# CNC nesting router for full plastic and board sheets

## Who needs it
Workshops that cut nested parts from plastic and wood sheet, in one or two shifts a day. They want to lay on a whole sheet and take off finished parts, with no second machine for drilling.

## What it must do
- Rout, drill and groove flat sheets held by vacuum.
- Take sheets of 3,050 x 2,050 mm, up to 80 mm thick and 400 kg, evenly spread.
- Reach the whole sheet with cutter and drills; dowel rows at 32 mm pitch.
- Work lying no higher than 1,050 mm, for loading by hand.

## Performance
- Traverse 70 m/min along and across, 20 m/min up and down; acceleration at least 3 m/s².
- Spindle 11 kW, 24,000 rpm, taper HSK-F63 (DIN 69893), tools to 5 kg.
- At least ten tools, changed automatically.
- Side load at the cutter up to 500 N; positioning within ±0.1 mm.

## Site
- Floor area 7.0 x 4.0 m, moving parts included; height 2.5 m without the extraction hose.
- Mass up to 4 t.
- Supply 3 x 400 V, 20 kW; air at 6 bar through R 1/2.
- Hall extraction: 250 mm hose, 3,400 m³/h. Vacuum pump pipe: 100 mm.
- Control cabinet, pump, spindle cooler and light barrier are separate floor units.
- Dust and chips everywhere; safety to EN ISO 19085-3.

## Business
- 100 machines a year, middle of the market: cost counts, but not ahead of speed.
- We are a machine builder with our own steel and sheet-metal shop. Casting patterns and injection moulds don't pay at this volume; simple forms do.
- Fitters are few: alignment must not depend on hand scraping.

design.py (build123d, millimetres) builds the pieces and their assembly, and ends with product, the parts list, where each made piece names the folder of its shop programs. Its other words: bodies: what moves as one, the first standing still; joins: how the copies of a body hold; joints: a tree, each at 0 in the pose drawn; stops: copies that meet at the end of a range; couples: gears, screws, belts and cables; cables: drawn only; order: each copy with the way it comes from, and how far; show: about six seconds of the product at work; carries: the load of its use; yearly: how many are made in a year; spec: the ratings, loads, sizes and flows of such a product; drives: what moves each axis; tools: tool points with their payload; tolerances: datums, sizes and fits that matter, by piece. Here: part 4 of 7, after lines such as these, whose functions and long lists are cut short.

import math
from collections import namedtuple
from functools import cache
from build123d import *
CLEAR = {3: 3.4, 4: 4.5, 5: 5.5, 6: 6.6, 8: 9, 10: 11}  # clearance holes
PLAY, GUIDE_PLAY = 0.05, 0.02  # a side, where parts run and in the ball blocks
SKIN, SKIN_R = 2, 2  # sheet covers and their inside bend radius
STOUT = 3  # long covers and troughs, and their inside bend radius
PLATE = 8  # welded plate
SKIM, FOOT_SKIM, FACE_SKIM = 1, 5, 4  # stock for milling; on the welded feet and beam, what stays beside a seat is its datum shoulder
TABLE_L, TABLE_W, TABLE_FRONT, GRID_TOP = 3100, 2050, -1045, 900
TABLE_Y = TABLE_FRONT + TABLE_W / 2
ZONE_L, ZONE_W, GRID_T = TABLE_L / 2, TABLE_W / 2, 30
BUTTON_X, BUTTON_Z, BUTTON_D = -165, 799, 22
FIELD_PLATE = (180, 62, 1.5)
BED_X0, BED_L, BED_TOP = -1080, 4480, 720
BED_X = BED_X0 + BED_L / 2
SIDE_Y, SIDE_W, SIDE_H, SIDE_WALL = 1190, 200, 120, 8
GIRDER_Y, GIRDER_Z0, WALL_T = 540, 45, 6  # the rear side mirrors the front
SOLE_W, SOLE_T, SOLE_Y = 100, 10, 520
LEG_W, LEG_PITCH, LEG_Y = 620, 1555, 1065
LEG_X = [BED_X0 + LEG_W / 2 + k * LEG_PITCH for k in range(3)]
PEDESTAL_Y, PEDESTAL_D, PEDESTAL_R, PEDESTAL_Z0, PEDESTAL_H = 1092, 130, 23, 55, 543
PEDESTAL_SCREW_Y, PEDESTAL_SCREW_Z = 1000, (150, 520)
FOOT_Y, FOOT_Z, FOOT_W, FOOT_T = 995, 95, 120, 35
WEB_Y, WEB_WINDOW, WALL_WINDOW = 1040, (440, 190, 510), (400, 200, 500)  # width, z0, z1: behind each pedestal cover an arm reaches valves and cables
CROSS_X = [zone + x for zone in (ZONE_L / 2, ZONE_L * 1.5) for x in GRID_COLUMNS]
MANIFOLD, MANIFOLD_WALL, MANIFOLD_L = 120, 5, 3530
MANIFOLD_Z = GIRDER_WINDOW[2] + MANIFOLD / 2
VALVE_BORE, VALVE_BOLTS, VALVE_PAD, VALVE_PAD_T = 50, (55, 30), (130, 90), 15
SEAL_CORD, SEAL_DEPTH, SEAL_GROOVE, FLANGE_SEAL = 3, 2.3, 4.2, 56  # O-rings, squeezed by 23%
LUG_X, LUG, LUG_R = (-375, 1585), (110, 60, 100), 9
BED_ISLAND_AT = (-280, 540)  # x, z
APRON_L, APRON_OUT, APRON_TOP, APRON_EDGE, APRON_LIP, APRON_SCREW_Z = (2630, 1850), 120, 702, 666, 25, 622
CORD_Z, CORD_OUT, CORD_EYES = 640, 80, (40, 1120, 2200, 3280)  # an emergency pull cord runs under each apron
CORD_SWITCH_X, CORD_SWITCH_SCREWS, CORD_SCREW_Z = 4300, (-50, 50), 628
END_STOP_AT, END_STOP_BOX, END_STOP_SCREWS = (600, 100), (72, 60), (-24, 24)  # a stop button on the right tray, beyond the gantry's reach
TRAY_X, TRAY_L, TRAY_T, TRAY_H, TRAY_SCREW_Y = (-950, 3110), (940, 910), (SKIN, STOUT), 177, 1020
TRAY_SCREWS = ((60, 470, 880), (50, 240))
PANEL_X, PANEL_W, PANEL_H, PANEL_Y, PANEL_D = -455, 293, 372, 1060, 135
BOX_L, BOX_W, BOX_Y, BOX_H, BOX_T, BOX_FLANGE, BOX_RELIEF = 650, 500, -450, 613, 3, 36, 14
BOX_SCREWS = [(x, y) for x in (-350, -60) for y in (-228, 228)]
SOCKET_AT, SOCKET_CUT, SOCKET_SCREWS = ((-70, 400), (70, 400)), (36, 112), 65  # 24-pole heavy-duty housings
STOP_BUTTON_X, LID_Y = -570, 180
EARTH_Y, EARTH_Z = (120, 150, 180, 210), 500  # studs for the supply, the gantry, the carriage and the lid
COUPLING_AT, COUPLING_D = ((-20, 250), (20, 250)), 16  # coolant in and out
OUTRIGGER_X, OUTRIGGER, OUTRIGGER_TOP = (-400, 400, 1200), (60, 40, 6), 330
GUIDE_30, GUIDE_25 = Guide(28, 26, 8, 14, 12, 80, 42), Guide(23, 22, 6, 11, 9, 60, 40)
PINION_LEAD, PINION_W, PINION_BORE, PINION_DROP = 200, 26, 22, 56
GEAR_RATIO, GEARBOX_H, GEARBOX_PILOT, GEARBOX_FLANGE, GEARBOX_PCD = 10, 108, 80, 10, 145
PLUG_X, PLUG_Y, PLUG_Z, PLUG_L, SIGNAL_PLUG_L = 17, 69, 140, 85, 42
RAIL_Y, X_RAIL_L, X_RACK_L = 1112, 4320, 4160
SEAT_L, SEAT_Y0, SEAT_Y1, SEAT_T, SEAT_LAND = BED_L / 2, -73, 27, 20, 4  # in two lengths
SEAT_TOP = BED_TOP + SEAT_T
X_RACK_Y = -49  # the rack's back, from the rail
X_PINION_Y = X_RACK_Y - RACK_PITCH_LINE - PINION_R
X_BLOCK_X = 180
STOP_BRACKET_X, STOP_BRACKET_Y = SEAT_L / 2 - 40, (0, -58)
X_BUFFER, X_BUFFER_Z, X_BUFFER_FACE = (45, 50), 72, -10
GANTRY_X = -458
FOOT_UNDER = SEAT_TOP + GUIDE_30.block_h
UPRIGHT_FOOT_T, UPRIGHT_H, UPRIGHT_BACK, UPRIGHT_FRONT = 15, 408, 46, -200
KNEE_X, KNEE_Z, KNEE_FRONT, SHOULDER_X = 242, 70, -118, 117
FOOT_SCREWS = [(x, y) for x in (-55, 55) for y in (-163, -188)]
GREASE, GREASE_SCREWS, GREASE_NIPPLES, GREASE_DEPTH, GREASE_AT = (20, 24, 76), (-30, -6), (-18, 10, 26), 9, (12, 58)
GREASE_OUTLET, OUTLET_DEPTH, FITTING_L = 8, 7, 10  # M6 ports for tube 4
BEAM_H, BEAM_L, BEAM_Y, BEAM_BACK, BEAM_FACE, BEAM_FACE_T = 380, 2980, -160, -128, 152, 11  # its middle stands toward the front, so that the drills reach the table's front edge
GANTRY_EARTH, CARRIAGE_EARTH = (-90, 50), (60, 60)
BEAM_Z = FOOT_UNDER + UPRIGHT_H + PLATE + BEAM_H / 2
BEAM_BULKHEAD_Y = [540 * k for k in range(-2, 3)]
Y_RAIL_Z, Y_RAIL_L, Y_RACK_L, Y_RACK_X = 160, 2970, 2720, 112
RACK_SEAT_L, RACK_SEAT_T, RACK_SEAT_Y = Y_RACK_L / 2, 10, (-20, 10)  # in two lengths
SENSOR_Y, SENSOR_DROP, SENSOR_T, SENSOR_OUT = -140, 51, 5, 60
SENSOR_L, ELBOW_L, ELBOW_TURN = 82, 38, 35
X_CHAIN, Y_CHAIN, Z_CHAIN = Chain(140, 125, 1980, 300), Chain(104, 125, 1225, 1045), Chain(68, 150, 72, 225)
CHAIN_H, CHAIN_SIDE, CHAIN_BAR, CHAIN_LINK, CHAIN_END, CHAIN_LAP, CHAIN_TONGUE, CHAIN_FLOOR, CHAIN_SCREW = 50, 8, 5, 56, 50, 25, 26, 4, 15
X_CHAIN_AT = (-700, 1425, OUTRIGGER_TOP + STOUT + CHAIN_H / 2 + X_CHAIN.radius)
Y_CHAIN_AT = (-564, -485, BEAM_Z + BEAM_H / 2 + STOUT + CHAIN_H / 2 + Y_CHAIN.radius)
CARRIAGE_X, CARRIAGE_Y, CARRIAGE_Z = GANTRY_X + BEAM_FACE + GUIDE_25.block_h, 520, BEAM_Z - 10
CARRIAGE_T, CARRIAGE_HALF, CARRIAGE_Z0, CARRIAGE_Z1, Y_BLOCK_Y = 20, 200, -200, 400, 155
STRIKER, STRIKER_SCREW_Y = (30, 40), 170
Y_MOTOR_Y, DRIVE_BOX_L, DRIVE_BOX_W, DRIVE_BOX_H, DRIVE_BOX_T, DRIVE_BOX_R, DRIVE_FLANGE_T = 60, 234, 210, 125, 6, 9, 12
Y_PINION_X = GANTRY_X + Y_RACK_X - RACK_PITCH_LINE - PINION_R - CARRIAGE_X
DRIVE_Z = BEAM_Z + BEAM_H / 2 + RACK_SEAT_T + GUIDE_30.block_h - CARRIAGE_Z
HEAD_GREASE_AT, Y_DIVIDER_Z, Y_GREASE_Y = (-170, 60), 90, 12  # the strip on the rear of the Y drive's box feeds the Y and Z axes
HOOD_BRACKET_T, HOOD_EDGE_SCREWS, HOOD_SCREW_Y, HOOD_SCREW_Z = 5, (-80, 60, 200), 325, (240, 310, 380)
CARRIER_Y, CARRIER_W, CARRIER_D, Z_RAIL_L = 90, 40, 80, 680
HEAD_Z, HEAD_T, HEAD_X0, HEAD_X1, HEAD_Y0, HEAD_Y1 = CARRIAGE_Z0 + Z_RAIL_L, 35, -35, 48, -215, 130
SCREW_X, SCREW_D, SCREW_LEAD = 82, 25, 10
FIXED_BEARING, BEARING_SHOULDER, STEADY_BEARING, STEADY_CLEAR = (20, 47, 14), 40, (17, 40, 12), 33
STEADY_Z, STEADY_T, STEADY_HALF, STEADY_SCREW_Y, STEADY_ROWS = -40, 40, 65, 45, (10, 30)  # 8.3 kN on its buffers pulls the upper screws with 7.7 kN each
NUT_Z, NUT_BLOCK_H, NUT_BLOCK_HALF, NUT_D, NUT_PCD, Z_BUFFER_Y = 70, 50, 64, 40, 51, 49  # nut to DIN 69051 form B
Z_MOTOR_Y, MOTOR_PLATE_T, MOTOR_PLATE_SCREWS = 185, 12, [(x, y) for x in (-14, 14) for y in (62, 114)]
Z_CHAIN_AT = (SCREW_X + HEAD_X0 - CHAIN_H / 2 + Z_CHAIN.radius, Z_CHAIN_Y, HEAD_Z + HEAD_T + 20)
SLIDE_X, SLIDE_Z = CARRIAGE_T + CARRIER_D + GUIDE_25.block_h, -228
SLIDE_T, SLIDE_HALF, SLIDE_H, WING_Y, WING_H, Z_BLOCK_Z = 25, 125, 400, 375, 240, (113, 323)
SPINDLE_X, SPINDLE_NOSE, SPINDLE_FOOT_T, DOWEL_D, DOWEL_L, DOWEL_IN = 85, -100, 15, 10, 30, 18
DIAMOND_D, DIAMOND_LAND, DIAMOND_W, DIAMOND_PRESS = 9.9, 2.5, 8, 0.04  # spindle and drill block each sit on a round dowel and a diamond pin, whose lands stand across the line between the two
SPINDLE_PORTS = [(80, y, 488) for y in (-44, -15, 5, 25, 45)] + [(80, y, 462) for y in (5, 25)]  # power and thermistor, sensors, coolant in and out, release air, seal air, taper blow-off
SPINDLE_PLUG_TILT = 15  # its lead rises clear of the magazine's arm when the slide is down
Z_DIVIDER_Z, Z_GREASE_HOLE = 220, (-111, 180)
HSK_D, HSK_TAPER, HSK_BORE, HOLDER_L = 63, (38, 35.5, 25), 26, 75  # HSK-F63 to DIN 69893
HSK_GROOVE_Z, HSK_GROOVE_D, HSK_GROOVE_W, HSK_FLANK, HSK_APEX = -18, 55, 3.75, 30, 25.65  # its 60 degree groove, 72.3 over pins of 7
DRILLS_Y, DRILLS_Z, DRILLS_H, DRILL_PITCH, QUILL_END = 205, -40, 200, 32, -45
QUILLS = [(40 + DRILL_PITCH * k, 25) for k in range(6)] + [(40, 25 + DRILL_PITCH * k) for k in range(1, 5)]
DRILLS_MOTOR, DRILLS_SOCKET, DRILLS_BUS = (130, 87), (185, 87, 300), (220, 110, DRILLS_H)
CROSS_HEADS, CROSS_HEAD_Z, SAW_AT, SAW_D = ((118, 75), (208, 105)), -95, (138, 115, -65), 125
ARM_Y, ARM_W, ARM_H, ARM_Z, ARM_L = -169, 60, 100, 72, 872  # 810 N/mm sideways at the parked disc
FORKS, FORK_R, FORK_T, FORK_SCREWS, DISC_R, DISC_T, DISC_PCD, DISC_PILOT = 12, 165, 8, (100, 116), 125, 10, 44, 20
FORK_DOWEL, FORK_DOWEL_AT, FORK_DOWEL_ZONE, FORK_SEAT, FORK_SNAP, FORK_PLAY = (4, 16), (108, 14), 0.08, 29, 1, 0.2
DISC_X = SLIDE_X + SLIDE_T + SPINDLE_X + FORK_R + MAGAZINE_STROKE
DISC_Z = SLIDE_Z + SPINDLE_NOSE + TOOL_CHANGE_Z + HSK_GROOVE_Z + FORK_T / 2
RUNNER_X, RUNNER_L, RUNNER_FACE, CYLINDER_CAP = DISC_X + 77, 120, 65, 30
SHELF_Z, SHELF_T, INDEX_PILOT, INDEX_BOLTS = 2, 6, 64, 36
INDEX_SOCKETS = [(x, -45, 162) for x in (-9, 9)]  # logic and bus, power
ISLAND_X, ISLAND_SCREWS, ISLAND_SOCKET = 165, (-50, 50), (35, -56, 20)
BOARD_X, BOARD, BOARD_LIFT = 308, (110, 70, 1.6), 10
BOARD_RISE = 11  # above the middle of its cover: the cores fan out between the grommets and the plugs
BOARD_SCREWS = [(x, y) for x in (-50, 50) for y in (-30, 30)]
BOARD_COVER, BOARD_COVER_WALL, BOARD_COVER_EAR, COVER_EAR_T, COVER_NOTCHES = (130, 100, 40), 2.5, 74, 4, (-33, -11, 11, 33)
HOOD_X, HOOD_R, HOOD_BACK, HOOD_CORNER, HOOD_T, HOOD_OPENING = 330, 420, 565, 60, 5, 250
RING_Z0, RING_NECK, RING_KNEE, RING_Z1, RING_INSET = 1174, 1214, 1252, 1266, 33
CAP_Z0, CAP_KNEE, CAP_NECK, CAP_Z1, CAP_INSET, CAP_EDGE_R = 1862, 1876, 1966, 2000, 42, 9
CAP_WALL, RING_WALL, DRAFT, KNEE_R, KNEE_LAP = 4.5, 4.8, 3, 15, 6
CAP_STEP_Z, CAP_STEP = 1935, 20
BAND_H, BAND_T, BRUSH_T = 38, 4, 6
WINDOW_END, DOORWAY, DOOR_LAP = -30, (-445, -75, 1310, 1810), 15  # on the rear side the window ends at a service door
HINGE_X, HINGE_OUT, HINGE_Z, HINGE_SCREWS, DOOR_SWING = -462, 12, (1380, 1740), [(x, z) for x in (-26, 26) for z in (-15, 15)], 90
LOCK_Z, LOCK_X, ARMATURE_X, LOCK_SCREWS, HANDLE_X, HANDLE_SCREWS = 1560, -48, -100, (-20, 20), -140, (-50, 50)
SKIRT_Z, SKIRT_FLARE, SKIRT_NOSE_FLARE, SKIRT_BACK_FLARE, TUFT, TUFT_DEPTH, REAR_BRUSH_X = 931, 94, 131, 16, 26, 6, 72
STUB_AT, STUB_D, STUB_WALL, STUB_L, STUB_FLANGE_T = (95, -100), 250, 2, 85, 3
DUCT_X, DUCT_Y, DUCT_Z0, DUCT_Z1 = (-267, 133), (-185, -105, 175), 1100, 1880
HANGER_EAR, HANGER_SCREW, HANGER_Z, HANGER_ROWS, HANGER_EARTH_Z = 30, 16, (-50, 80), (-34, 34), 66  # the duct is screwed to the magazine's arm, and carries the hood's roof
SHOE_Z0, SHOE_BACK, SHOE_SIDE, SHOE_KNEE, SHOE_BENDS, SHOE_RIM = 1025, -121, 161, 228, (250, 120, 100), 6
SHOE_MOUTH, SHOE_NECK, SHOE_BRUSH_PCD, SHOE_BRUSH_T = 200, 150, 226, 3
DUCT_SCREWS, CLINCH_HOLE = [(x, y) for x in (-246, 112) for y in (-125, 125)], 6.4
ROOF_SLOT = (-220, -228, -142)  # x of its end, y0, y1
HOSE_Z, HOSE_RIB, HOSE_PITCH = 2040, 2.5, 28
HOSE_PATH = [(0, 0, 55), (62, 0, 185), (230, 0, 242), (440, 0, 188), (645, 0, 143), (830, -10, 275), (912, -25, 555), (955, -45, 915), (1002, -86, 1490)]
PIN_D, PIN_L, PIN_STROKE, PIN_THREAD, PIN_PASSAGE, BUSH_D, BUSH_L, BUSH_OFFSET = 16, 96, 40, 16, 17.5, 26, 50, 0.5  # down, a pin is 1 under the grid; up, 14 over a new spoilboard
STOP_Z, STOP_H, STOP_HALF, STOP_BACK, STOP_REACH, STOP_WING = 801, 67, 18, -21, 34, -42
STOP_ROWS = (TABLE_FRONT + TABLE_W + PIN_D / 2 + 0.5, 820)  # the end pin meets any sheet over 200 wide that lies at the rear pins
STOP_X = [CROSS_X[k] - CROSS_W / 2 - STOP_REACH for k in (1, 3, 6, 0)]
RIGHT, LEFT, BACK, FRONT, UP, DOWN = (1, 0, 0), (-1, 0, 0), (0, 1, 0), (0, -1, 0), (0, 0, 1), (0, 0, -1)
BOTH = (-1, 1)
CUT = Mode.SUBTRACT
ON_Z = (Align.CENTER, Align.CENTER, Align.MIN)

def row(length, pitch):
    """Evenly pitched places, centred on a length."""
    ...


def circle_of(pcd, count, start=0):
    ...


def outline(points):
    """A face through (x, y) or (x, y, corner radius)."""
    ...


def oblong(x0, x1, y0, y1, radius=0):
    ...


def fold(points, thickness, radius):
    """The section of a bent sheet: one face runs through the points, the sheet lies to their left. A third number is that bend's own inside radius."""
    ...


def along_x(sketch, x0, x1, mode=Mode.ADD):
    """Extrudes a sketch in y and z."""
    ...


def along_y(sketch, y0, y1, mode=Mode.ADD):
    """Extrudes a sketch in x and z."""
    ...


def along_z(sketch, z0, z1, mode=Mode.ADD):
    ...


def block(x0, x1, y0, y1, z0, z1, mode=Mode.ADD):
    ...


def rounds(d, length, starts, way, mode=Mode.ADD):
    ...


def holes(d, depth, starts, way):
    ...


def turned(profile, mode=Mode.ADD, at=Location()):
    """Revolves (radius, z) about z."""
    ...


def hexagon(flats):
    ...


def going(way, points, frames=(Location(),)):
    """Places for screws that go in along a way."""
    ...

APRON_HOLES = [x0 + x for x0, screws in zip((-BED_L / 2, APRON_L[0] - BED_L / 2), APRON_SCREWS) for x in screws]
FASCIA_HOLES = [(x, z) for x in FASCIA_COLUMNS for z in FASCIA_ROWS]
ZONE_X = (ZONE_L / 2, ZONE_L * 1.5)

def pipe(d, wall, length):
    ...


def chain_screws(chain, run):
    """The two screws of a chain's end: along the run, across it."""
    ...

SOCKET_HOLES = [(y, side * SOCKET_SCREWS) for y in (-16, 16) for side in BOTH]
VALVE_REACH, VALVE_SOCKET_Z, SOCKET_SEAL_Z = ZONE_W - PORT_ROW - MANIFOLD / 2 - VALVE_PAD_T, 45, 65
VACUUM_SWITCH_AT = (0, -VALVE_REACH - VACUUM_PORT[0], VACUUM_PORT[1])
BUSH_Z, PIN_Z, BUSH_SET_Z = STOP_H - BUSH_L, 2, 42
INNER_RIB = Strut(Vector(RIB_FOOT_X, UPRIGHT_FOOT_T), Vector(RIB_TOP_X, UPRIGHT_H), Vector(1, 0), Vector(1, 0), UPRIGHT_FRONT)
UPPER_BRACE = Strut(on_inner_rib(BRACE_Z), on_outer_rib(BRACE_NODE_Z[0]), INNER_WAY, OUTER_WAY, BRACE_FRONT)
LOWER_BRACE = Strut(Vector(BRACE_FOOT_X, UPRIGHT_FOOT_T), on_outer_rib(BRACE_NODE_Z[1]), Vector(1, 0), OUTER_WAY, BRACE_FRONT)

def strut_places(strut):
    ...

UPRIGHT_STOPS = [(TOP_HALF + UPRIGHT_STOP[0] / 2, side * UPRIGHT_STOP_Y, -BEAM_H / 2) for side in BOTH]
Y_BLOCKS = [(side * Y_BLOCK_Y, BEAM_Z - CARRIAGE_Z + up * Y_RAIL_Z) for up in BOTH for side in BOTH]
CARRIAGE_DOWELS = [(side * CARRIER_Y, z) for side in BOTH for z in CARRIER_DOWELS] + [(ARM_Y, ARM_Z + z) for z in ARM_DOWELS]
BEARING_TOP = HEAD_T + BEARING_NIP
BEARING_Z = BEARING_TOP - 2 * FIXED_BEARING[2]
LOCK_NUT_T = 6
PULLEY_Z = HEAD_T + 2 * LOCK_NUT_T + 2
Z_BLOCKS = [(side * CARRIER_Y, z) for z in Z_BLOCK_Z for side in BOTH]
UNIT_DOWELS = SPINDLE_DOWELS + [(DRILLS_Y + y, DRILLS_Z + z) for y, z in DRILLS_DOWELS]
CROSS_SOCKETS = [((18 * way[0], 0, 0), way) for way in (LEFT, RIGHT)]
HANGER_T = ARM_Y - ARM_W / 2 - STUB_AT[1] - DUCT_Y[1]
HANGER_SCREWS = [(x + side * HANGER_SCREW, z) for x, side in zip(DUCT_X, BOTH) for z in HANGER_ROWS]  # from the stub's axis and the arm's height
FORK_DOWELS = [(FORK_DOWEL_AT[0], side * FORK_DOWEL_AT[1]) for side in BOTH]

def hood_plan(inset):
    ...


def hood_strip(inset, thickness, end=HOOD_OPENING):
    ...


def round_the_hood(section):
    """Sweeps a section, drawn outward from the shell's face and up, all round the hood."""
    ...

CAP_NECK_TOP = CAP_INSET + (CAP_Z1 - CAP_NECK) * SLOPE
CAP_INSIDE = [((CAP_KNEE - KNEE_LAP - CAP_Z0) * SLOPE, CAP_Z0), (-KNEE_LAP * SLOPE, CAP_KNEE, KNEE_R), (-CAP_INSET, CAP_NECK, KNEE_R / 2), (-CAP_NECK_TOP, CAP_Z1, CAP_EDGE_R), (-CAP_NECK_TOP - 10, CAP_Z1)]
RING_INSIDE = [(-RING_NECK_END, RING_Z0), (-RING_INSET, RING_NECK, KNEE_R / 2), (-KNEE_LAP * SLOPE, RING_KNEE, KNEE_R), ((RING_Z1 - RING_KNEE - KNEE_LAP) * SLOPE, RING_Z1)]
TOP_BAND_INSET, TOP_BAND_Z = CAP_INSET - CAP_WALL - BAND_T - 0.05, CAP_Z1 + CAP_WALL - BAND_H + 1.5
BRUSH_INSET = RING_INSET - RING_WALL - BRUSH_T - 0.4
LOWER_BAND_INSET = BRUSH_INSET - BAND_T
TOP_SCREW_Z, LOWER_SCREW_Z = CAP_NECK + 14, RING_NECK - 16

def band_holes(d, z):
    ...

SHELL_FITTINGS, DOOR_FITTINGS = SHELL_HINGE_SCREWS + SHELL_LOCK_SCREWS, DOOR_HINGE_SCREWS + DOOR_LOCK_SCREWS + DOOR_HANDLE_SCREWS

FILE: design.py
@cache
def make_hood_door():
    """It gives access to drills, saw, spindle and, with the disc run in, every pocket of the magazine."""
    x0, x1, z0, z1 = DOORWAY
    with BuildPart() as door:
        along_y(oblong(x0 - DOOR_LAP, x1 + DOOR_LAP, z0 - DOOR_LAP, z1 + DOOR_LAP, 20 + DOOR_LAP), HOOD_R, HOOD_R + HOOD_T)
        holes(CLEAR[5], HOOD_T, [(x, HOOD_R, z) for x, z in DOOR_FITTINGS], BACK)
    return door.part


@cache
def make_fixed_leaf():
    """From the middle of the hinge's pin."""
    with BuildPart() as leaf:
        block(-36, -7, -HINGE_OUT, -2, -25, 25)
        block(-12, -6.5, -4, 16, -14, 14)  # stop
        for z in (-25, 15):
            along_z(outline([(-8, -6), (6, -6, 6), (6, 6, 6), (-8, 6)]), z, z + 10)
        rounds(6, 50, [(0, 0, -25)], UP)
        holes(5, 8, [(x, -HINGE_OUT, z) for x, z in HINGE_SCREWS if x < 0], BACK)
    return leaf.part


@cache
def make_door_leaf():
    with BuildPart() as leaf:
        block(9, 36, HOOD_T - HINGE_OUT, 3, -25, 25)
        along_z(outline([(-6, -6, 6), (16, -6), (16, 6.5), (7, 6.5), (7, 6), (-6, 6, 6)]), PLAY - 15, 15 - PLAY)
        holes(6 + 2 * PLAY, 30, [(0, 0, -15)], UP)
        holes(5, 8, [(x, HOOD_T - HINGE_OUT, z) for x, z in HINGE_SCREWS if x > 0], BACK)
    return leaf.part


@cache
def make_guard_lock():
    """From the shell's inside, between its screws; its magnet faces the armature on the door."""
    reach = ARMATURE_X - LOCK_X
    with BuildPart() as lock:
        block(-20, 20, -28, 0, -45, 45)
        block(reach - 18, -20, -28, -5, -45, 45)
        holes(5, 8, [(0, 0, z) for z in LOCK_SCREWS], FRONT)
    return lock.part


@cache
def make_lock_armature():
    with BuildPart() as armature:
        along_y(oblong(-18, 18, -35, 35, 4), -HOOD_T - 5, 0)
        holes(5, 8, [(0, 0, z) for z in LOCK_SCREWS], FRONT)
    return armature.part


@cache
def make_door_handle():
    z0, z1 = HANDLE_SCREWS
    with BuildPart() as handle:
        along_x(outline([(0, z0 - 7), (40, z0 - 7, 14), (40, z1 + 7, 14), (0, z1 + 7), (0, z1 - 7), (30, z1 - 7, 6), (30, z0 + 7, 6), (0, z0 + 7)]), -8, 8)
        holes(5, 8, [(0, 0, z) for z in HANDLE_SCREWS], BACK)
    return handle.part


STUB_HOLE = STUB_D + 2
CAP_BACK_CUT = 70 - HOOD_BACK


def roof_opening():
    """For the Z motor and the Z chain."""
    (x, y0, y1), back = ROOF_SLOT, -HOOD_BACK - 30
    return outline([(back, -HOOD_OPENING), (CAP_BACK_CUT, -HOOD_OPENING, 11), (CAP_BACK_CUT, y0), (x, y0, 12), (x, y1, 12), (CAP_BACK_CUT, y1), (CAP_BACK_CUT, HOOD_OPENING, 11), (back, HOOD_OPENING)])


@cache
def make_hood_cap():
    with BuildPart() as cap:
        round_the_hood(fold(CAP_INSIDE[::-1], CAP_WALL, 0.5))
        along_z(hood_plan(CAP_NECK_TOP + 10), CAP_Z1, CAP_Z1 + CAP_WALL)
        block(-HOOD_BACK - 10, CAP_BACK_CUT, -HOOD_OPENING - CAP_STEP, HOOD_OPENING + CAP_STEP, CAP_Z0 - 1, CAP_STEP_Z, CUT)
        along_z(roof_opening(), CAP_Z0, CAP_Z1 + 10, CUT)
        holes(STUB_HOLE, CAP_WALL, [(*STUB_AT, CAP_Z1)], UP)
        holes(CLEAR[5], CAP_WALL, [(STUB_AT[0] + x, STUB_AT[1] + y, CAP_Z1) for x, y in DUCT_SCREWS], UP)
        band_holes(CLEAR[4], TOP_SCREW_Z)
    return cap.part


@cache
def make_hood_ring():
    with BuildPart() as ring:
        round_the_hood(fold(RING_INSIDE[::-1], RING_WALL, 0.5))
        block(-HOOD_BACK - 10, CAP_BACK_CUT, -HOOD_OPENING, HOOD_OPENING, RING_Z0 - 1, RING_Z1 + 1, CUT)
        band_holes(CLEAR[4], LOWER_SCREW_Z)
    return ring.part


def band(inset, z0, screw_z):
    with BuildPart() as bar:
        along_z(hood_strip(inset, BAND_T), z0, z0 + BAND_H)
        band_holes(4, screw_z)
    return bar.part


@cache
def make_top_band():
    return band(TOP_BAND_INSET, TOP_BAND_Z, TOP_SCREW_Z)


@cache
def make_lower_band():
    return band(LOWER_BAND_INSET, RING_Z0, LOWER_SCREW_Z)


@cache
def make_skirt():
    """Strip brush: its back lies under the lower band, its bristles flare out in bunches."""
    rim, root = hood_plan(LOWER_BAND_INSET + 1).outer_wire(), RING_Z0 - 1
    count = 2 * round(rim.length / TUFT / 2)
    stations = [(rim.position_at(k / count), rim.tangent_at(k / count).cross(Vector(UP))) for k in range(count)]
    stations = sorted(((point, way * math.copysign(1, way.dot(point))) for point, way in stations if point.X > 30 - HOOD_BACK or abs(point.Y) > HOOD_OPENING), key=lambda station: math.atan2(station[0].Y, station[0].X))
    top = [(point + Vector(0, 0, root), way) for point, way in stations]
    foot = [(point + Vector(way.X * (SKIRT_NOSE_FLARE if way.X > 0 else SKIRT_BACK_FLARE), way.Y * SKIRT_FLARE, SKIRT_Z) - way * TUFT_DEPTH * (k % 2), way) for k, (point, way) in enumerate(stations)]
    sections = [Wire.make_polygon([point for point, _ in edge] + [point - way * thick for point, way in edge[::-1]]) for edge, thick in ((top, 2.5 * BRUSH_T), (foot, BRUSH_T))]
    with BuildPart() as brush:
        along_z(hood_strip(BRUSH_INSET, BRUSH_T), root, RING_Z0 + BAND_H)
        band_holes(CLEAR[4], LOWER_SCREW_Z)
        add(Solid.make_loft(sections, ruled=True))
    return brush.part


@cache
def make_rear_brush():
    """Closes the skirt behind the slide; from the lower end of the carriers."""
    drop = CARRIAGE_Z + CARRIAGE_Z0 - SKIRT_Z
    with BuildPart() as brush:
        along_y(outline([(-12, 0), (24, 0), (24, -20), (16, -20), (16, -3), (-12, -3)]), 4 - HOOD_OPENING, HOOD_OPENING - 4)
        with Locations(*[(20, y, -drop) for y in row(2 * HOOD_OPENING - 32, TUFT)]):
            Box(BRUSH_T, TUFT - 1, drop - 20, align=ON_Z)
        holes(CLEAR[6], 3, [(0, side * CARRIER_Y, 0) for side in BOTH], DOWN)
    return brush.part


DUCT_TOP = CAP_Z1


@cache
def make_duct_outer():
    """Roof and outer wall of the chip duct, from the stub's axis."""
    y0, _, y2 = DUCT_Y
    with BuildPart() as sheet:
        along_x(fold([(y2, DUCT_Z1 - DUCT_TOP), (y2, 0), (y0, 0), (y0, DUCT_Z0 - DUCT_TOP)], SKIN, 3), *DUCT_X)
        holes(STUB_D - 2 * STUB_WALL, SKIN, [(0, 0, 0)], DOWN)
        holes(CLINCH_HOLE, SKIN, [(x, y, 0) for x, y in DUCT_SCREWS], DOWN)
    return sheet.part


@cache
def make_duct_inner():
    _, y1, y2 = DUCT_Y
    with BuildPart() as sheet:
        along_x(fold([(y2 - SKIN, DUCT_Z1 - DUCT_TOP + SKIN), (y1 - SKIN, DUCT_Z1 - DUCT_TOP + SKIN), (y1 - SKIN, DUCT_Z0 - DUCT_TOP)], SKIN, 3), *DUCT_X)
    return sheet.part


@cache
def make_duct_cheek():
    (y0, y1, y2), z0, z1 = DUCT_Y, DUCT_Z0 - DUCT_TOP, DUCT_Z1 - DUCT_TOP
    with BuildPart() as cheek:
        along_x(outline([(y0, z0), (y1, z0), (y1, z1, 3), (y2, z1), (y2, 0, 5), (y0, 0, 5)]), -SKIN / 2, SKIN / 2)
    return cheek.part


@cache
def make_duct_hanger():
    """From the duct's inner wall, at the arm's height."""
    with BuildPart() as plate:
        along_y(oblong(DUCT_X[0] - HANGER_EAR, DUCT_X[1] + HANGER_EAR, *HANGER_Z, 6), 0, HANGER_T)
        holes(CLEAR[8], HANGER_T, [(x, 0, z) for x, z in HANGER_SCREWS], BACK)
        holes(6, HANGER_T, [(HANGER_SCREWS[0][0], 0, HANGER_EARTH_Z)], BACK)
    return plate.part


SPINDLE_AT_X = CARRIAGE_X + SLIDE_X + SLIDE_T + SPINDLE_X
SHOE_X, SHOE_Y, SHOE_H = [HOOD_X + STUB_AT[0] + x - SPINDLE_AT_X for x in DUCT_X], [STUB_AT[1] + y for y in DUCT_Y[:2]], DUCT_Z0 - SHOE_Z0 - 2 * SKIN
SHOE_LINE = [(SHOE_X[1], SHOE_Y[0]), (SHOE_BACK, SHOE_Y[0], SHOE_BENDS[0]), (SHOE_BACK, SHOE_SIDE, SHOE_BENDS[1]), (SHOE_KNEE, SHOE_SIDE, SHOE_BENDS[2]), (SHOE_X[1], SHOE_Y[1])]
SHOE_BRUSH_SCREWS = circle_of(SHOE_BRUSH_PCD, 4, 45)


def shoe_plate(hole):
    along_z(Face(outline(SHOE_LINE).outer_wire().offset_2d(SHOE_RIM)), 0, SKIN)
    holes(hole, SKIN, [(0, 0, 0)], UP)


@cache
def make_shoe_floor():
    with BuildPart() as floor:
        shoe_plate(SHOE_MOUTH)
        holes(CLINCH_HOLE, SKIN, [(x, y, 0) for x, y in SHOE_BRUSH_SCREWS], UP)
    return floor.part


@cache
def make_shoe_roof():
    """The spindle's nose stands in its neck, and the duct on its slot."""
    with BuildPart() as roof:
        shoe_plate(SHOE_NECK)
        along_z(oblong(SHOE_X[0] + SKIN, SHOE_X[1] - SKIN, SHOE_Y[0] + SKIN, SHOE_Y[1] - SKIN, 1), 0, SKIN, CUT)
    return roof.part


@cache
def make_shoe_wall():
    with BuildPart() as wall:
        along_z(fold(SHOE_LINE, SKIN, 0), 0, SHOE_H)
    return wall.part


@cache
def make_shoe_end():
    with BuildPart() as end:
        block(-SKIN, 0, *SHOE_Y, 0, SHOE_H)
    return end.part


@cache
def make_shoe_brush():
    """Ring brush round the cutter, from the top of its flange."""
    r, drop = SHOE_MOUTH / 2, SKIRT_Z - SHOE_Z0
    with BuildPart() as brush:
        turned([(r, 0), (r + 20, 0), (r + 20, -SHOE_BRUSH_T), (r + BRUSH_T, -SHOE_BRUSH_T), (r + BRUSH_T, drop), (r, drop)])
        holes(CLEAR[5], SHOE_BRUSH_T, [(x, y, 0) for x, y in SHOE_BRUSH_SCREWS], DOWN)
    return brush.part


@cache
def make_stub_flange():
    """It clamps the hood's roof onto the duct."""
    (x0, y0), (x1, y1) = DUCT_SCREWS[0], DUCT_SCREWS[-1]
    with BuildPart() as flange:
        along_z(oblong(x0 - 16, x1 + 24, y0 - 16, y1 + 16, 16), 0, STUB_FLANGE_T)
        holes(STUB_D - 2 * STUB_WALL, STUB_FLANGE_T, [(0, 0, 0)], UP)
        holes(CLEAR[5], STUB_FLANGE_T, [(x, y, 0) for x, y in DUCT_SCREWS], UP)
    return flange.part


@cache
def make_stub():
    return pipe(STUB_D, STUB_WALL, STUB_L)


@cache
def make_hose():
    """Wire-ribbed hose, from the mouth of its cuff; it hangs from the hall's roof."""
    r = STUB_D / 2
    points = [Vector(point) for point in HOSE_PATH]
    way = Edge.make_spline(points, [Vector(UP), (points[-1] - points[-2]).normalized()], scale=False)
    count = 2 * round(way.length / HOSE_PITCH)
    planes = [Plane(way.position_at(k / count), x_dir=Vector(BACK).cross(way.tangent_at(k / count)), z_dir=way.tangent_at(k / count)) for k in range(count + 1)]
    outside = [Wire.make_circle(r + 2, Plane.XY)] + [Wire.make_circle(r + 2 + HOSE_RIB * (k % 2), plane) for k, plane in enumerate(planes)]
    inside = [Wire.make_circle(r, plane) for plane in [Plane.XY, *planes[::2]]]
    walls = [face for rings in (outside, inside) for face in Shell.make_loft(rings, ruled=True).faces()]
    with BuildPart() as hose:
        add(Solid(Shell(walls + [Face(outside[end], [inside[end]]) for end in (0, -1)])), clean=False)
    return hose.part

@cache
def make_hose_clamp():
    r = STUB_D / 2 + 2
    with BuildPart() as clamp:
        rounds(2 * r + 2, 25, [(0, 0, 0)], UP)
        rounds(14, 40, [(-20, r + 6, 12.5)], RIGHT)
        holes(2 * r, 25, [(0, 0, 0)], UP)
    return clamp.part


# ---------------------------------------------------------------- standard parts

SOCKET_HEAD = {3: 5.5, 4: 7, 5: 8.5, 6: 10, 8: 13, 10: 16}
BUTTON_HEAD = {4: (7.6, 2.2), 5: (9.5, 2.75), 6: (10.5, 3.3)}
HEX_KEY = {3: 2.5, 4: 3, 5: 4, 6: 5, 8: 6, 10: 8}


@cache
def cap_screw(d, length):
    r = SOCKET_HEAD[d] / 2
    with BuildPart() as screw:
        turned([(0, -length), (d / 2, -length), (d / 2, 0), (r, 0), (r, d), (0, d)])
        along_z(hexagon(HEX_KEY[d]), 0.45 * d, d, CUT)
    return screw.part


@cache
def button_screw(d, length):
    across, high = BUTTON_HEAD[d]
    with BuildPart() as screw:
        turned([(0, -length), (d / 2, -length), (d / 2, 0), (across / 2, 0), (across / 2, 0.15 * high), (0.45 * across, 0.4 * high), (0.38 * d, high), (0, high)])
        along_z(hexagon(HEX_KEY[d] - 1), 0.4 * high, high, CUT)
    return screw.part


@cache
def sunk_screw(d, length):
    r = 1.12 * d
    with BuildPart() as screw:
        turned([(0, -length), (d / 2, -length), (d / 2, d / 2 - r), (r, 0), (0, 0)])
        along_z(hexagon(HEX_KEY[d] - 1), -0.4 * d, 0, CUT)
    return screw.part


@cache
def set_screw(d, length):
    with BuildPart() as screw:
        rounds(d, length, [(0, 0, 0)], DOWN)
        along_z(hexagon(d / 2), -0.45 * d, 0, CUT)
    return screw.part


@cache
def hex_nut(d, flats, height):
    with BuildPart() as nut:
        along_z(hexagon(flats), 0, height)
        holes(d, height, [(0, 0, 0)], UP)
    return nut.part


@cache
def stop_nut(d, flats, height, crown):
    """With a nylon insert."""
    with BuildPart() as nut:
        along_z(hexagon(flats), 0, height)
        turned([(0, height), (0.47 * flats, height), (0.4 * flats, crown), (0, crown)])
        holes(d, crown, [(0, 0, 0)], UP)
    return nut.part


@cache
def o_ring(bore):
    with BuildPart() as ring:
        Torus((bore + SEAL_CORD) / 2, SEAL_CORD / 2)
    return ring.part


@cache
def clinch_nut():
    with BuildPart() as nut:
        turned([(2.5, -0.9), (3.2, -0.9), (3.2, 0), (4.35, 0), (4.35, 2), (2.5, 2)])
    return nut.part


@cache
def dowel(d, length):
    with BuildPart() as pin:
        turned([(0, 0), (0.4 * d, 0), (d / 2, 0.1 * d), (d / 2, length - 0.1 * d), (0.4 * d, length), (0, length)])
    return pin.part


@cache
def make_diamond_pin():
    """From the end of its shank; the lands lie on x."""
    shank, head, lead = (DOWEL_D + DIAMOND_PRESS) / 2, DIAMOND_D / 2, 0.1 * DOWEL_D
    land = math.sqrt(head**2 - (DIAMOND_LAND / 2) ** 2)
    tip = land * DIAMOND_W / (DIAMOND_W - DIAMOND_LAND)
    with BuildPart() as pin:
        turned([(0, DOWEL_IN), (head, DOWEL_IN), (head, DOWEL_L - lead), (head - lead, DOWEL_L), (0, DOWEL_L)])
        along_z(outline([(tip, 0), (0, DIAMOND_W / 2), (-tip, 0), (0, -DIAMOND_W / 2)]), DOWEL_IN, DOWEL_L, Mode.INTERSECT)
        turned([(0, 0), (shank - lead, 0), (shank, lead), (shank, DOWEL_IN), (0, DOWEL_IN)])
    return pin.part


# ---------------------------------------------------------------- places

TURNS = [Rot(0, 0, 0), Rot(0, 0, 180)]  # the front side, and the rear one turned from it
FLIP = Rot(180, 0, 0)
BED_SIDES = [Pos(BED_X, 0, 0) * turn for turn in TURNS]
BEAM_EDGES = [side * Pos(0, -SIDE_Y, BED_TOP) for side in BED_SIDES]
RAIL_LINES = [side * Pos(0, -RAIL_Y, SEAT_TOP) for side in BED_SIDES]
LEGS = [Pos(x, 0, 0) * turn for x in LEG_X for turn in TURNS]
ZONES = [Pos(x, TABLE_Y, 0) * turn for x in ZONE_X for turn in TURNS]
GRIDS = [zone * Pos(0, -ZONE_W, GRID_TOP) for zone in ZONES]
VALVES = [zone * Pos(0, -MANIFOLD / 2 - VALVE_PAD_T, MANIFOLD_Z) for zone in ZONES]
STOPS = [Pos(x, STOP_ROWS[k == 3], STOP_Z) for k, x in enumerate(STOP_X)]
BUTTONS = [Pos(TABLE_L / 2 + side * (ZONE_L / 2 - BUTTON_X), TABLE_FRONT, BUTTON_Z) for side in BOTH]
PANEL = Pos(PANEL_X, -PANEL_Y, BED_TOP - SIDE_H)
SUPPLY = Pos(BED_X0, BOX_Y, GIRDER_Z0)
SOCKETS = [SUPPLY * Pos(-BOX_L, y, z) for y, z in SOCKET_AT]
COUPLINGS = going(RIGHT, [(-BOX_L, y, z) for y, z in COUPLING_AT], [SUPPLY])
STOP_BUTTON = SUPPLY * Pos(STOP_BUTTON_X, -LID_Y, BOX_H + SKIN)
END_STOP = Pos(TRAY_X[1] + END_STOP_AT[0], TABLE_FRONT, BED_TOP + END_STOP_AT[1]) * Rot(90, 0, 0)
CORD_LINES = [edge * Pos(-BED_L / 2, -STOUT, CORD_Z - BED_TOP) for edge in BEAM_EDGES]
TROUGH = Pos(*X_CHAIN_AT[:2], OUTRIGGER_TOP)
RAIL_ENDS = [line * Pos(side * (SEAT_L / 2 + STOP_BRACKET_X), STOP_BRACKET_Y[1] / 2, 0) * turn for line in RAIL_LINES for side, turn in zip(BOTH, TURNS)]
UPRIGHTS = [Pos(GANTRY_X, 0, FOOT_UNDER) * turn * Pos(0, -RAIL_Y, 0) for turn in TURNS]
UNDER_FEET = [upright * Pos(0, 0, -FOOT_SKIM) for upright in UPRIGHTS]
BEAM = Pos(GANTRY_X, 0, BEAM_Z)
ACROSS, UPRIGHT = Plane((0, 0, 0), x_dir=BACK, z_dir=RIGHT).location, Plane((0, 0, 0), x_dir=UP, z_dir=RIGHT).location
Y_RAILS = [BEAM * Pos(BEAM_FACE, BEAM_Y, side * Y_RAIL_Z) * ACROSS for side in BOTH]
Y_RACK = BEAM * Pos(Y_RACK_X, BEAM_Y, BEAM_H / 2 + RACK_SEAT_T) * Rot(0, 0, -90)
X_RACKS = [line * Pos(0, X_RACK_Y, 0) for line in RAIL_LINES]
SENSOR = UNDER_FEET[0] * Pos(FOOT_SCREWS[0][0], SENSOR_Y, -SENSOR_DROP) * Rot(-90, 0, 0)
SWITCH_PLUG = SENSOR * Pos(0, 0, SENSOR_OUT - SENSOR_L) * Rot(0, 0, ELBOW_TURN)
CARRIAGE = Pos(CARRIAGE_X, CARRIAGE_Y, CARRIAGE_Z)
DRIVE_FLOOR = CARRIAGE * Pos(0, Y_MOTOR_Y, DRIVE_Z + UPRIGHT_FOOT_T)
DRIVES = [upright * Pos(0, X_PINION_Y, UPRIGHT_FOOT_T) for upright in UPRIGHTS] + [DRIVE_FLOOR * Pos(Y_PINION_X, 0, 0) * Rot(0, 0, 90)]
CUPS = [drive * Pos(0, 0, -UPRIGHT_FOOT_T - FOOT_SKIM) for drive in DRIVES[:2]] + [DRIVES[2] * Pos(0, 0, -UPRIGHT_FOOT_T) * TURNS[1]]
HOOD = Pos(HOOD_X, CARRIAGE_Y, 0)
STUB = HOOD * Pos(*STUB_AT, DUCT_TOP)
STUB_FLANGE = STUB * Pos(0, 0, CAP_WALL)
HANGER = STUB * Pos(0, DUCT_Y[1], CARRIAGE_Z + ARM_Z - DUCT_TOP)
SHOE = Pos(SPINDLE_AT_X, CARRIAGE_Y, SHOE_Z0)
HINGES = [HOOD * Pos(HINGE_X, HOOD_R + HINGE_OUT, z) for z in HINGE_Z]
LOCK = HOOD * Pos(LOCK_X, HOOD_R - HOOD_T, LOCK_Z)
# Earth points, each on bare metal: four studs in the supply box, one in its lid, and screws in the rear upright, the Y drive's box and the duct's hanger
EARTHS = [*[SUPPLY * Plane((BOX_T - BOX_L, y, EARTH_Z), x_dir=FRONT, z_dir=RIGHT).location for y in EARTH_Y], SUPPLY * Plane((STOP_BUTTON_X, LID_Y, BOX_H), x_dir=BACK, z_dir=DOWN).location,
          UPRIGHTS[1] * Plane((GANTRY_EARTH[0], UPRIGHT_BACK, GANTRY_EARTH[1]), x_dir=RIGHT, z_dir=FRONT).location, DRIVE_FLOOR * Plane((-DRIVE_BOX_L, *CARRIAGE_EARTH), x_dir=FRONT, z_dir=LEFT).location,
          HANGER * Plane((HANGER_SCREWS[0][0], 0, HANGER_EARTH_Z), x_dir=RIGHT, z_dir=FRONT).location]
LUG_Z, LUG_TOP = 0.7, 1.7
HEAD = CARRIAGE * Pos(SCREW_X, 0, HEAD_Z)
STEADY = CARRIAGE * Pos(SCREW_X, 0, STEADY_Z)
NUT = CARRIAGE * Pos(SCREW_X, 0, NUT_Z)
SERVOS = [drive * Pos(0, 0, GEARBOX_H) for drive in DRIVES] + [HEAD * Pos(0, Z_MOTOR_Y, HEAD_T) * Rot(0, 0, -90) * FLIP]
PULLEYS = [HEAD * Pos(0, 0, PULLEY_Z), HEAD * Pos(0, Z_MOTOR_Y, PULLEY_Z) * Rot(0, 0, -90)]
PLUGS = [servo_at * Pos(side * PLUG_X, -PLUG_Y, PLUG_Z) * Rot(0, 180 * (k == 2), 0) for k, servo_at in enumerate(SERVOS) for side in (1, -1)]
Z_RAILS = [CARRIAGE * Pos(CARRIAGE_T + CARRIER_D, side * CARRIER_Y, CARRIAGE_Z0 + Z_RAIL_L / 2) * UPRIGHT for side in BOTH]
SLIDE = CARRIAGE * Pos(SLIDE_X, 0, SLIDE_Z)
SLIDE_FACE = SLIDE * Pos(SLIDE_T, 0, 0)
SPINDLE = SLIDE_FACE * Pos(SPINDLE_X, 0, SPINDLE_NOSE)
DRILLS = SLIDE_FACE * Pos(0, DRILLS_Y, DRILLS_Z)
RUNNER = CARRIAGE * Pos(RUNNER_X, ARM_Y + ARM_W / 2, ARM_Z)
SHELF = CARRIAGE * Pos(DISC_X, 0, SHELF_Z)
DISC = CARRIAGE * Pos(DISC_X, 0, DISC_Z)
POCKETS = [DISC * Rot(0, 0, 180 + 360 * k / FORKS) * Pos(FORK_R, 0, 0) for k in range(FORKS)]
HOLDERS = [SPINDLE] + [pocket * Pos(0, 0, -HSK_GROOVE_Z - FORK_T / 2) for pocket in POCKETS[1:]]
ISLANDS = [Pos(BED_ISLAND_AT[0], WALL_T - GIRDER_Y, BED_ISLAND_AT[1]) * TURNS[1], CARRIAGE * Pos(ISLAND_X, ARM_Y - ARM_W / 2, ARM_Z)]
SIDEWAYS = Pos(PLUG_Y - 50, 0, 0) * Plane((0, 0, 0), x_dir=DOWN, z_dir=BACK).location  # a plug that goes on along -x and leads to the front
PLUGS += [SPINDLE * Pos(SPINDLE_PORTS[0]) * Rot(-SPINDLE_PLUG_TILT, 0, 0) * SIDEWAYS, DRILLS * Pos(DRILLS_SOCKET) * SIDEWAYS]
SIGNAL_PLUGS = going(BACK, [ISLAND_SOCKET], ISLANDS) + going(LEFT, SPINDLE_PORTS[1:2], [SPINDLE]) + going(BACK, INDEX_SOCKETS, [SHELF * Pos(0, 0, SHELF_T)]) + going(DOWN, [DRILLS_BUS], [DRILLS])
COVER_AT = CARRIAGE * Pos(BOARD_X, ARM_Y - ARM_W / 2, ARM_Z) * Rot(90, 0, 0) * TURNS[1]
BOARD_AT = Pos(0, 0, BOARD_RISE) * COVER_AT
GREASE_STRIPS = [upright * Pos(KNEE_X, *GREASE_AT) for upright in UPRIGHTS] + [DRIVE_FLOOR * Plane((HEAD_GREASE_AT[0], DRIVE_BOX_W / 2, HEAD_GREASE_AT[1]), x_dir=BACK, z_dir=DOWN).location]
DIVIDERS = [CARRIAGE * Pos(0, 0, Y_DIVIDER_Z), SLIDE * Pos(0, 0, Z_DIVIDER_Z)]
CROSS_PLACES = [DRILLS * Pos(*head) * Rot(0, 0, 90 * k) for k, head in enumerate(CROSS_HEADS)]
CROSS_AXES = [head * Pos(0, 0, CROSS_HEAD_Z) for head in CROSS_PLACES]
CHAINS = {"X": (X_CHAIN, Pos(X_CHAIN_AT)), "Y": (Y_CHAIN, Pos(Y_CHAIN_AT) * Rot(0, 0, 90)), "Z": (Z_CHAIN, CARRIAGE * Pos(Z_CHAIN_AT) * Rot(0, 90, 0))}
FIXED_ENDS = [place * Pos(chain.fixed - CHAIN_END, 0, -chain.radius) * (FLIP if axis == "Z" else Pos()) * Pos(0, 0, -CHAIN_H / 2) for axis, (chain, place) in CHAINS.items()]
MOVING_ENDS = [place * Pos(chain.moving - CHAIN_END, 0, chain.radius - CHAIN_H / 2) for chain, place in CHAINS.values()]

AT = {
    "Beam cap": [edge * Pos(side * BED_L / 2, SIDE_W / 2, -SIDE_H / 2) * Plane((0, 0, 0), x_dir=BACK, z_dir=(side, 0, 0)).location for edge in BEAM_EDGES for side in BOTH],
    "Sole bar": [side * Pos(0, -SOLE_Y, GIRDER_Z0 - SOLE_T) for side in BED_SIDES],
    "Bulkhead": [Pos(x, 0, GIRDER_Z0) for x in [leg + side * (LEG_W - PLATE) / 2 for leg in LEG_X for side in BOTH] + [BED_X0 + BED_L - 20]],
    "Leg cheek": [leg * Pos(side * (LEG_W - PLATE) / 2, -GIRDER_Y, GIRDER_Z0) for leg in LEGS for side in BOTH],
    "Foot plate": [leg * Pos(0, -FOOT_Y, FOOT_Z) for leg in LEGS],
    "Leg web": [leg * Pos(0, -WEB_Y, FOOT_Z + FOOT_T) for leg in LEGS],
    "Levelling foot": [leg * Pos(0, -FOOT_Y, 0) for leg in LEGS],
    "Foot nut": [leg * Pos(0, -FOOT_Y, FOOT_Z + FOOT_T) for leg in LEGS],
    "Cross tube": [Pos(x, 0, BED_TOP) for x in CROSS_X],
    "Rail seat": [line * Pos(side * SEAT_L / 2, 0, 0) for line in RAIL_LINES for side in BOTH],
    "Transport lug": [Pos(x, -GIRDER_Y, GIRDER_Z0) for x in LUG_X],
    "Outrigger": [Pos(x, X_CHAIN_AT[1], OUTRIGGER_TOP) for x in OUTRIGGER_X],
    "Pedestal cover": [leg * Pos(0, -PEDESTAL_Y, PEDESTAL_Z0) for leg in LEGS],
    "Long apron": [edge * Pos(-BED_L / 2, 0, APRON_SCREW_Z - BED_TOP) for edge in BEAM_EDGES],
    "Short apron": [edge * Pos(APRON_L[0] - BED_L / 2, 0, APRON_SCREW_Z - BED_TOP) for edge in BEAM_EDGES],
    "Field plate": BUTTONS,
    "Cord switch": [line * Pos(CORD_SWITCH_X) for line in CORD_LINES],
    "Cord eye": [line * Pos(x) * Rot(90, 0, 0) for line in CORD_LINES for x in CORD_EYES],
    "Field button": [button * Pos(0, -FIELD_PLATE[2], 0) * Rot(90, 0, 0) for button in BUTTONS],
    "Button nut": [button * Pos(0, SKIN + PLATE, 0) * Rot(-90, 0, 0) for button in BUTTONS] + [STOP_BUTTON * Pos(0, 0, -SKIN) * FLIP],
    "Supply socket": SOCKETS,
    "Socket nut": going(LEFT, [(BOX_T, y, z) for y, z in SOCKET_HOLES], SOCKETS),
    "Lid nut": [SUPPLY * Pos(x, y, BOX_H - BOX_T) * FLIP for x, y in BOX_SCREWS],
    "Coolant coupling": COUPLINGS,
    "Coupling nut": [coupling * Pos(0, 0, -BOX_T) * FLIP for coupling in COUPLINGS],
    "Earth washer": EARTHS,
    "Earth lug": [earth * Pos(0, 0, LUG_Z) for earth in EARTHS],
    "Earth nut": [earth * Pos(0, 0, LUG_TOP) for earth in EARTHS[:5]],
    "Grid plate": GRIDS,
    "Sealing cord": GRIDS,
    "Spoilboard": [Pos(TABLE_L / 2, TABLE_Y + side * ZONE_W / 2, GRID_TOP) for side in BOTH],
    "Valve pad": VALVES,
    "Zone valve": VALVES,
    "Vacuum switch": going(BACK, [VACUUM_SWITCH_AT], VALVES),
    "Flange seal": [valve * Rot(90, 0, 0) * Pos(0, 0, SEAL_DEPTH / 2) for valve in VALVES],
    "Socket seal": [valve * Pos(0, -VALVE_REACH, SOCKET_SEAL_Z) for valve in VALVES],
    "Drop pipe": [valve * Pos(0, -VALVE_REACH, VALVE_SOCKET_Z) for valve in VALVES],
    "Stop block": STOPS,
    "Eccentric bush": [stop * Pos(BUSH_OFFSET, 0, 0) for stop in STOPS],
    "Stop pin": [stop * Pos(0, 0, PIN_Z) for stop in STOPS],
    "Stop cylinder": STOPS,
    "Stop piston": STOPS,
    "Buffer bracket": RAIL_ENDS,
    "X buffer": going(LEFT, [(X_BUFFER_FACE, 0, X_BUFFER_Z)], RAIL_ENDS),
    **{f"{axis} chain end": ends for axis, *ends in zip(CHAINS, FIXED_ENDS, MOVING_ENDS)},
    "X rail": RAIL_LINES,
    "X rail tape": RAIL_LINES,
    "X rack": X_RACKS,
    "X block": [upright * Pos(side * X_BLOCK_X, 0, -GUIDE_30.block_h) * turn for upright in UPRIGHTS for side, turn in zip(BOTH, TURNS)],
    "Upright foot": UPRIGHTS,
    "Upright back": [upright * Pos(0, UPRIGHT_BACK, 0) for upright in UPRIGHTS],
    "Upright top": [upright * Pos(0, 0, UPRIGHT_H) for upright in UPRIGHTS],
    "Upright stop": [BEAM * Pos(at) for at in UPRIGHT_STOPS],
    "Right rib": UPRIGHTS,
    "Left rib": UPRIGHTS,
    "Inner rib": [upright * place for upright in UPRIGHTS for place in strut_places(INNER_RIB)],
    "Upper brace": [upright * place for upright in UPRIGHTS for place in strut_places(UPPER_BRACE)],
    "Lower brace": [upright * place for upright in UPRIGHTS for place in strut_places(LOWER_BRACE)],
    "Slot trim": [upright * Pos(0, 0, UPRIGHT_H) for upright in UPRIGHTS],
    "Beam face": [BEAM * Pos(BEAM_FACE, BEAM_Y, 0) * turn for turn in (FLIP, Pos())],
    "Beam bulkhead": [BEAM * Pos(0, y, 0) for y in BEAM_BULKHEAD_Y],
    "Rack seat": [Y_RACK * Pos(side * RACK_SEAT_L / 2) for side in BOTH],
    "End cover": [BEAM * Pos(0, BEAM_Y + side * (BEAM_L + PLATE) / 2, 0) for side in BOTH],
    "Grease strip": GREASE_STRIPS,
    "Grease nipple": going(LEFT, [(GREASE[0], 0, z) for z in GREASE_NIPPLES], GREASE_STRIPS),
    "Grease fitting": going(FRONT, [(GREASE_OUTLET, GREASE[1] / 2, z) for z in GREASE_NIPPLES], GREASE_STRIPS),
    "Grease divider": DIVIDERS,
    "Switch nut": [SENSOR, SENSOR * Pos(0, 0, -SENSOR_T) * FLIP],
    "Gearbox": DRIVES,
    "Gearbox shaft": DRIVES,
    "Gearbox hub": DRIVES,
    "X pinion": [drive * Pos(0, 0, -PINION_DROP) for drive in DRIVES[:2]],
    "X pinion guard": CUPS[:2],
    "Pinion washer": [drive * Pos(0, 0, -PINION_DROP) for drive in DRIVES],
    "Servo": SERVOS[:3],
    "Servo rotor": SERVOS[:3],
    "Motor plug": PLUGS,
    "Signal plug": SIGNAL_PLUGS,
    "Y rail": Y_RAILS,
    "Y rail tape": Y_RAILS,
    "Y block": [CARRIAGE * Pos(-GUIDE_25.block_h, y, z) * ACROSS * TURNS[y > 0] for y, z in Y_BLOCKS],
    "Y buffer": [place for side in BOTH for place in going((0, -side, 0), [(-STRIKER[0] / 2, side * CARRIAGE_HALF, 0)], [CARRIAGE])],
    "Rail carrier": [CARRIAGE * Pos(CARRIAGE_T, side * CARRIER_Y, CARRIAGE_Z0) for side in BOTH],
    "Carriage dowel": [CARRIAGE * Pos(0, y, z) * Rot(0, 90, 0) for y, z in CARRIAGE_DOWELS],
    "Z rail": Z_RAILS,
    "Z rail tape": Z_RAILS,
    "Z block": [SLIDE * Pos(-GUIDE_25.block_h, y, z) * UPRIGHT * TURNS[z > Z_BLOCK_Z[0]] for y, z in Z_BLOCKS],
    "Z buffer": going(DOWN, [(0, side * Z_BUFFER_Y, STEADY_T) for side in BOTH], [STEADY]) + going(UP, [(0, side * Z_BUFFER_Y, 0) for side in BOTH], [HEAD]),
    "Fixed bearing inner": [HEAD * Pos(0, 0, BEARING_Z + k * FIXED_BEARING[2]) for k in range(2)],
    "Fixed bearing outer": [HEAD * Pos(0, 0, BEARING_Z + k * FIXED_BEARING[2]) for k in range(2)],
    "Lock nut": [HEAD * Pos(0, 0, BEARING_TOP + k * LOCK_NUT_T) for k in range(2)],
    "Pulley": PULLEYS,
    "Pulley key": PULLEYS,
    "Spindle dowel": [SLIDE * Pos(SLIDE_T - DOWEL_IN, y, z) * Rot(0, 90, 0) for y, z in UNIT_DOWELS[::2]],
    "Diamond pin": [SLIDE * Pos(SLIDE_T - DOWEL_IN, y, z) * Rot(0, 90, 0) for y, z in UNIT_DOWELS[1::2]],
    "Tool holder": HOLDERS,
    "Cutter": [holder * Pos(0, 0, -HOLDER_L) for holder in HOLDERS],
    "Long bit": [DRILLS * Pos(*quill, QUILL_END) for quill in QUILLS],
    "Short bit": [axis * Plane(start, z_dir=-Vector(way)).location for axis in CROSS_AXES for start, way in CROSS_SOCKETS],
    "Drill spindle": [DRILLS * Pos(*quill) for quill in QUILLS],
    "Drill sleeve": [DRILLS * Pos(*quill) for quill in QUILLS],
    "Cross head": CROSS_PLACES,
    "Cross shaft": CROSS_PLACES,
    "Cross spindle": CROSS_AXES,
    "Tool fork": POCKETS,
    "Fork dowel": [pocket * Pos(x - FORK_R, y, -FORK_DOWEL[1] / 2 + 1) for pocket in POCKETS for x, y in FORK_DOWELS],
    "Lead grommet": [COVER_AT * Pos(x, (BOARD_COVER[1] - BOARD_COVER_WALL) / 2, 0) for x in COVER_NOTCHES],
    "Fixed leaf": HINGES,
    "Door leaf": HINGES,
    "Shoe nut": [SHOE * Pos(x, y, SKIN) for x, y in SHOE_BRUSH_SCREWS],
    "Valve island": ISLANDS,
    "Board spacer": [BOARD_AT * Pos(x, y, 0) for x, y in BOARD_SCREWS],
    "Duct cheek": [STUB * Pos(x + side * SKIN / 2, 0, 0) for x, side in zip(DUCT_X, BOTH)],
    "Hood strip": [HOOD * Pos(HOOD_T - HOOD_BACK, side * HOOD_SCREW_Y, CARRIAGE_Z + HOOD_SCREW_Z[1]) for side in BOTH],
    "Duct nut": [STUB * Pos(x, y, -SKIN) * FLIP for x, y in DUCT_SCREWS],
}


def end_screws(ends):
    return [end * Pos(x, y, CHAIN_FLOOR) for end, (chain, _) in zip(ends, CHAINS.values()) for x, y in chain_screws(chain, CHAIN_END)]


# Each kind of screw: its head, thread and length, and where it goes. Set screws, pinion and hub screws, the stop pins' studs and all screws on gantry and head go in with threadlocker
SCREWS = {
    "Pedestal screw": ("ISO7380", 5, 10, [place for leg in LEGS for side in BOTH for place in going((-side, 0, 0), [(side * (LEG_W / 2 + SKIN), -PEDESTAL_SCREW_Y, z) for z in PEDESTAL_SCREW_Z], [leg])]),
    "Apron screw": ("ISO7380", 6, 12, going(BACK, [(x, -STOUT, APRON_SCREW_Z - BED_TOP) for x in APRON_HOLES], BEAM_EDGES)),
    "Cord switch screw": ("ISO4762", 6, 16, going(BACK, [(CORD_SWITCH_X + x, -6, CORD_SCREW_Z - CORD_Z) for x in CORD_SWITCH_SCREWS], CORD_LINES)),
    "End stop screw": ("ISO7380", 5, 10, going(UP, [(x, 0, -TRAY_T[1]) for x in END_STOP_SCREWS], [END_STOP])),
    "Tray screw": ("ISO7380", 6, 12, going(DOWN, [(x0 + x, side * TRAY_SCREW_Y, BED_TOP + t) for x0, columns, t in zip(TRAY_X, TRAY_SCREWS, TRAY_T) for x in columns for side in BOTH])),
    "Fascia screw": ("ISO7380", 5, 10, going(BACK, [(TABLE_L / 2 + side * (x - ZONE_L / 2), TABLE_FRONT, z) for side in BOTH for x, z in FASCIA_HOLES])),
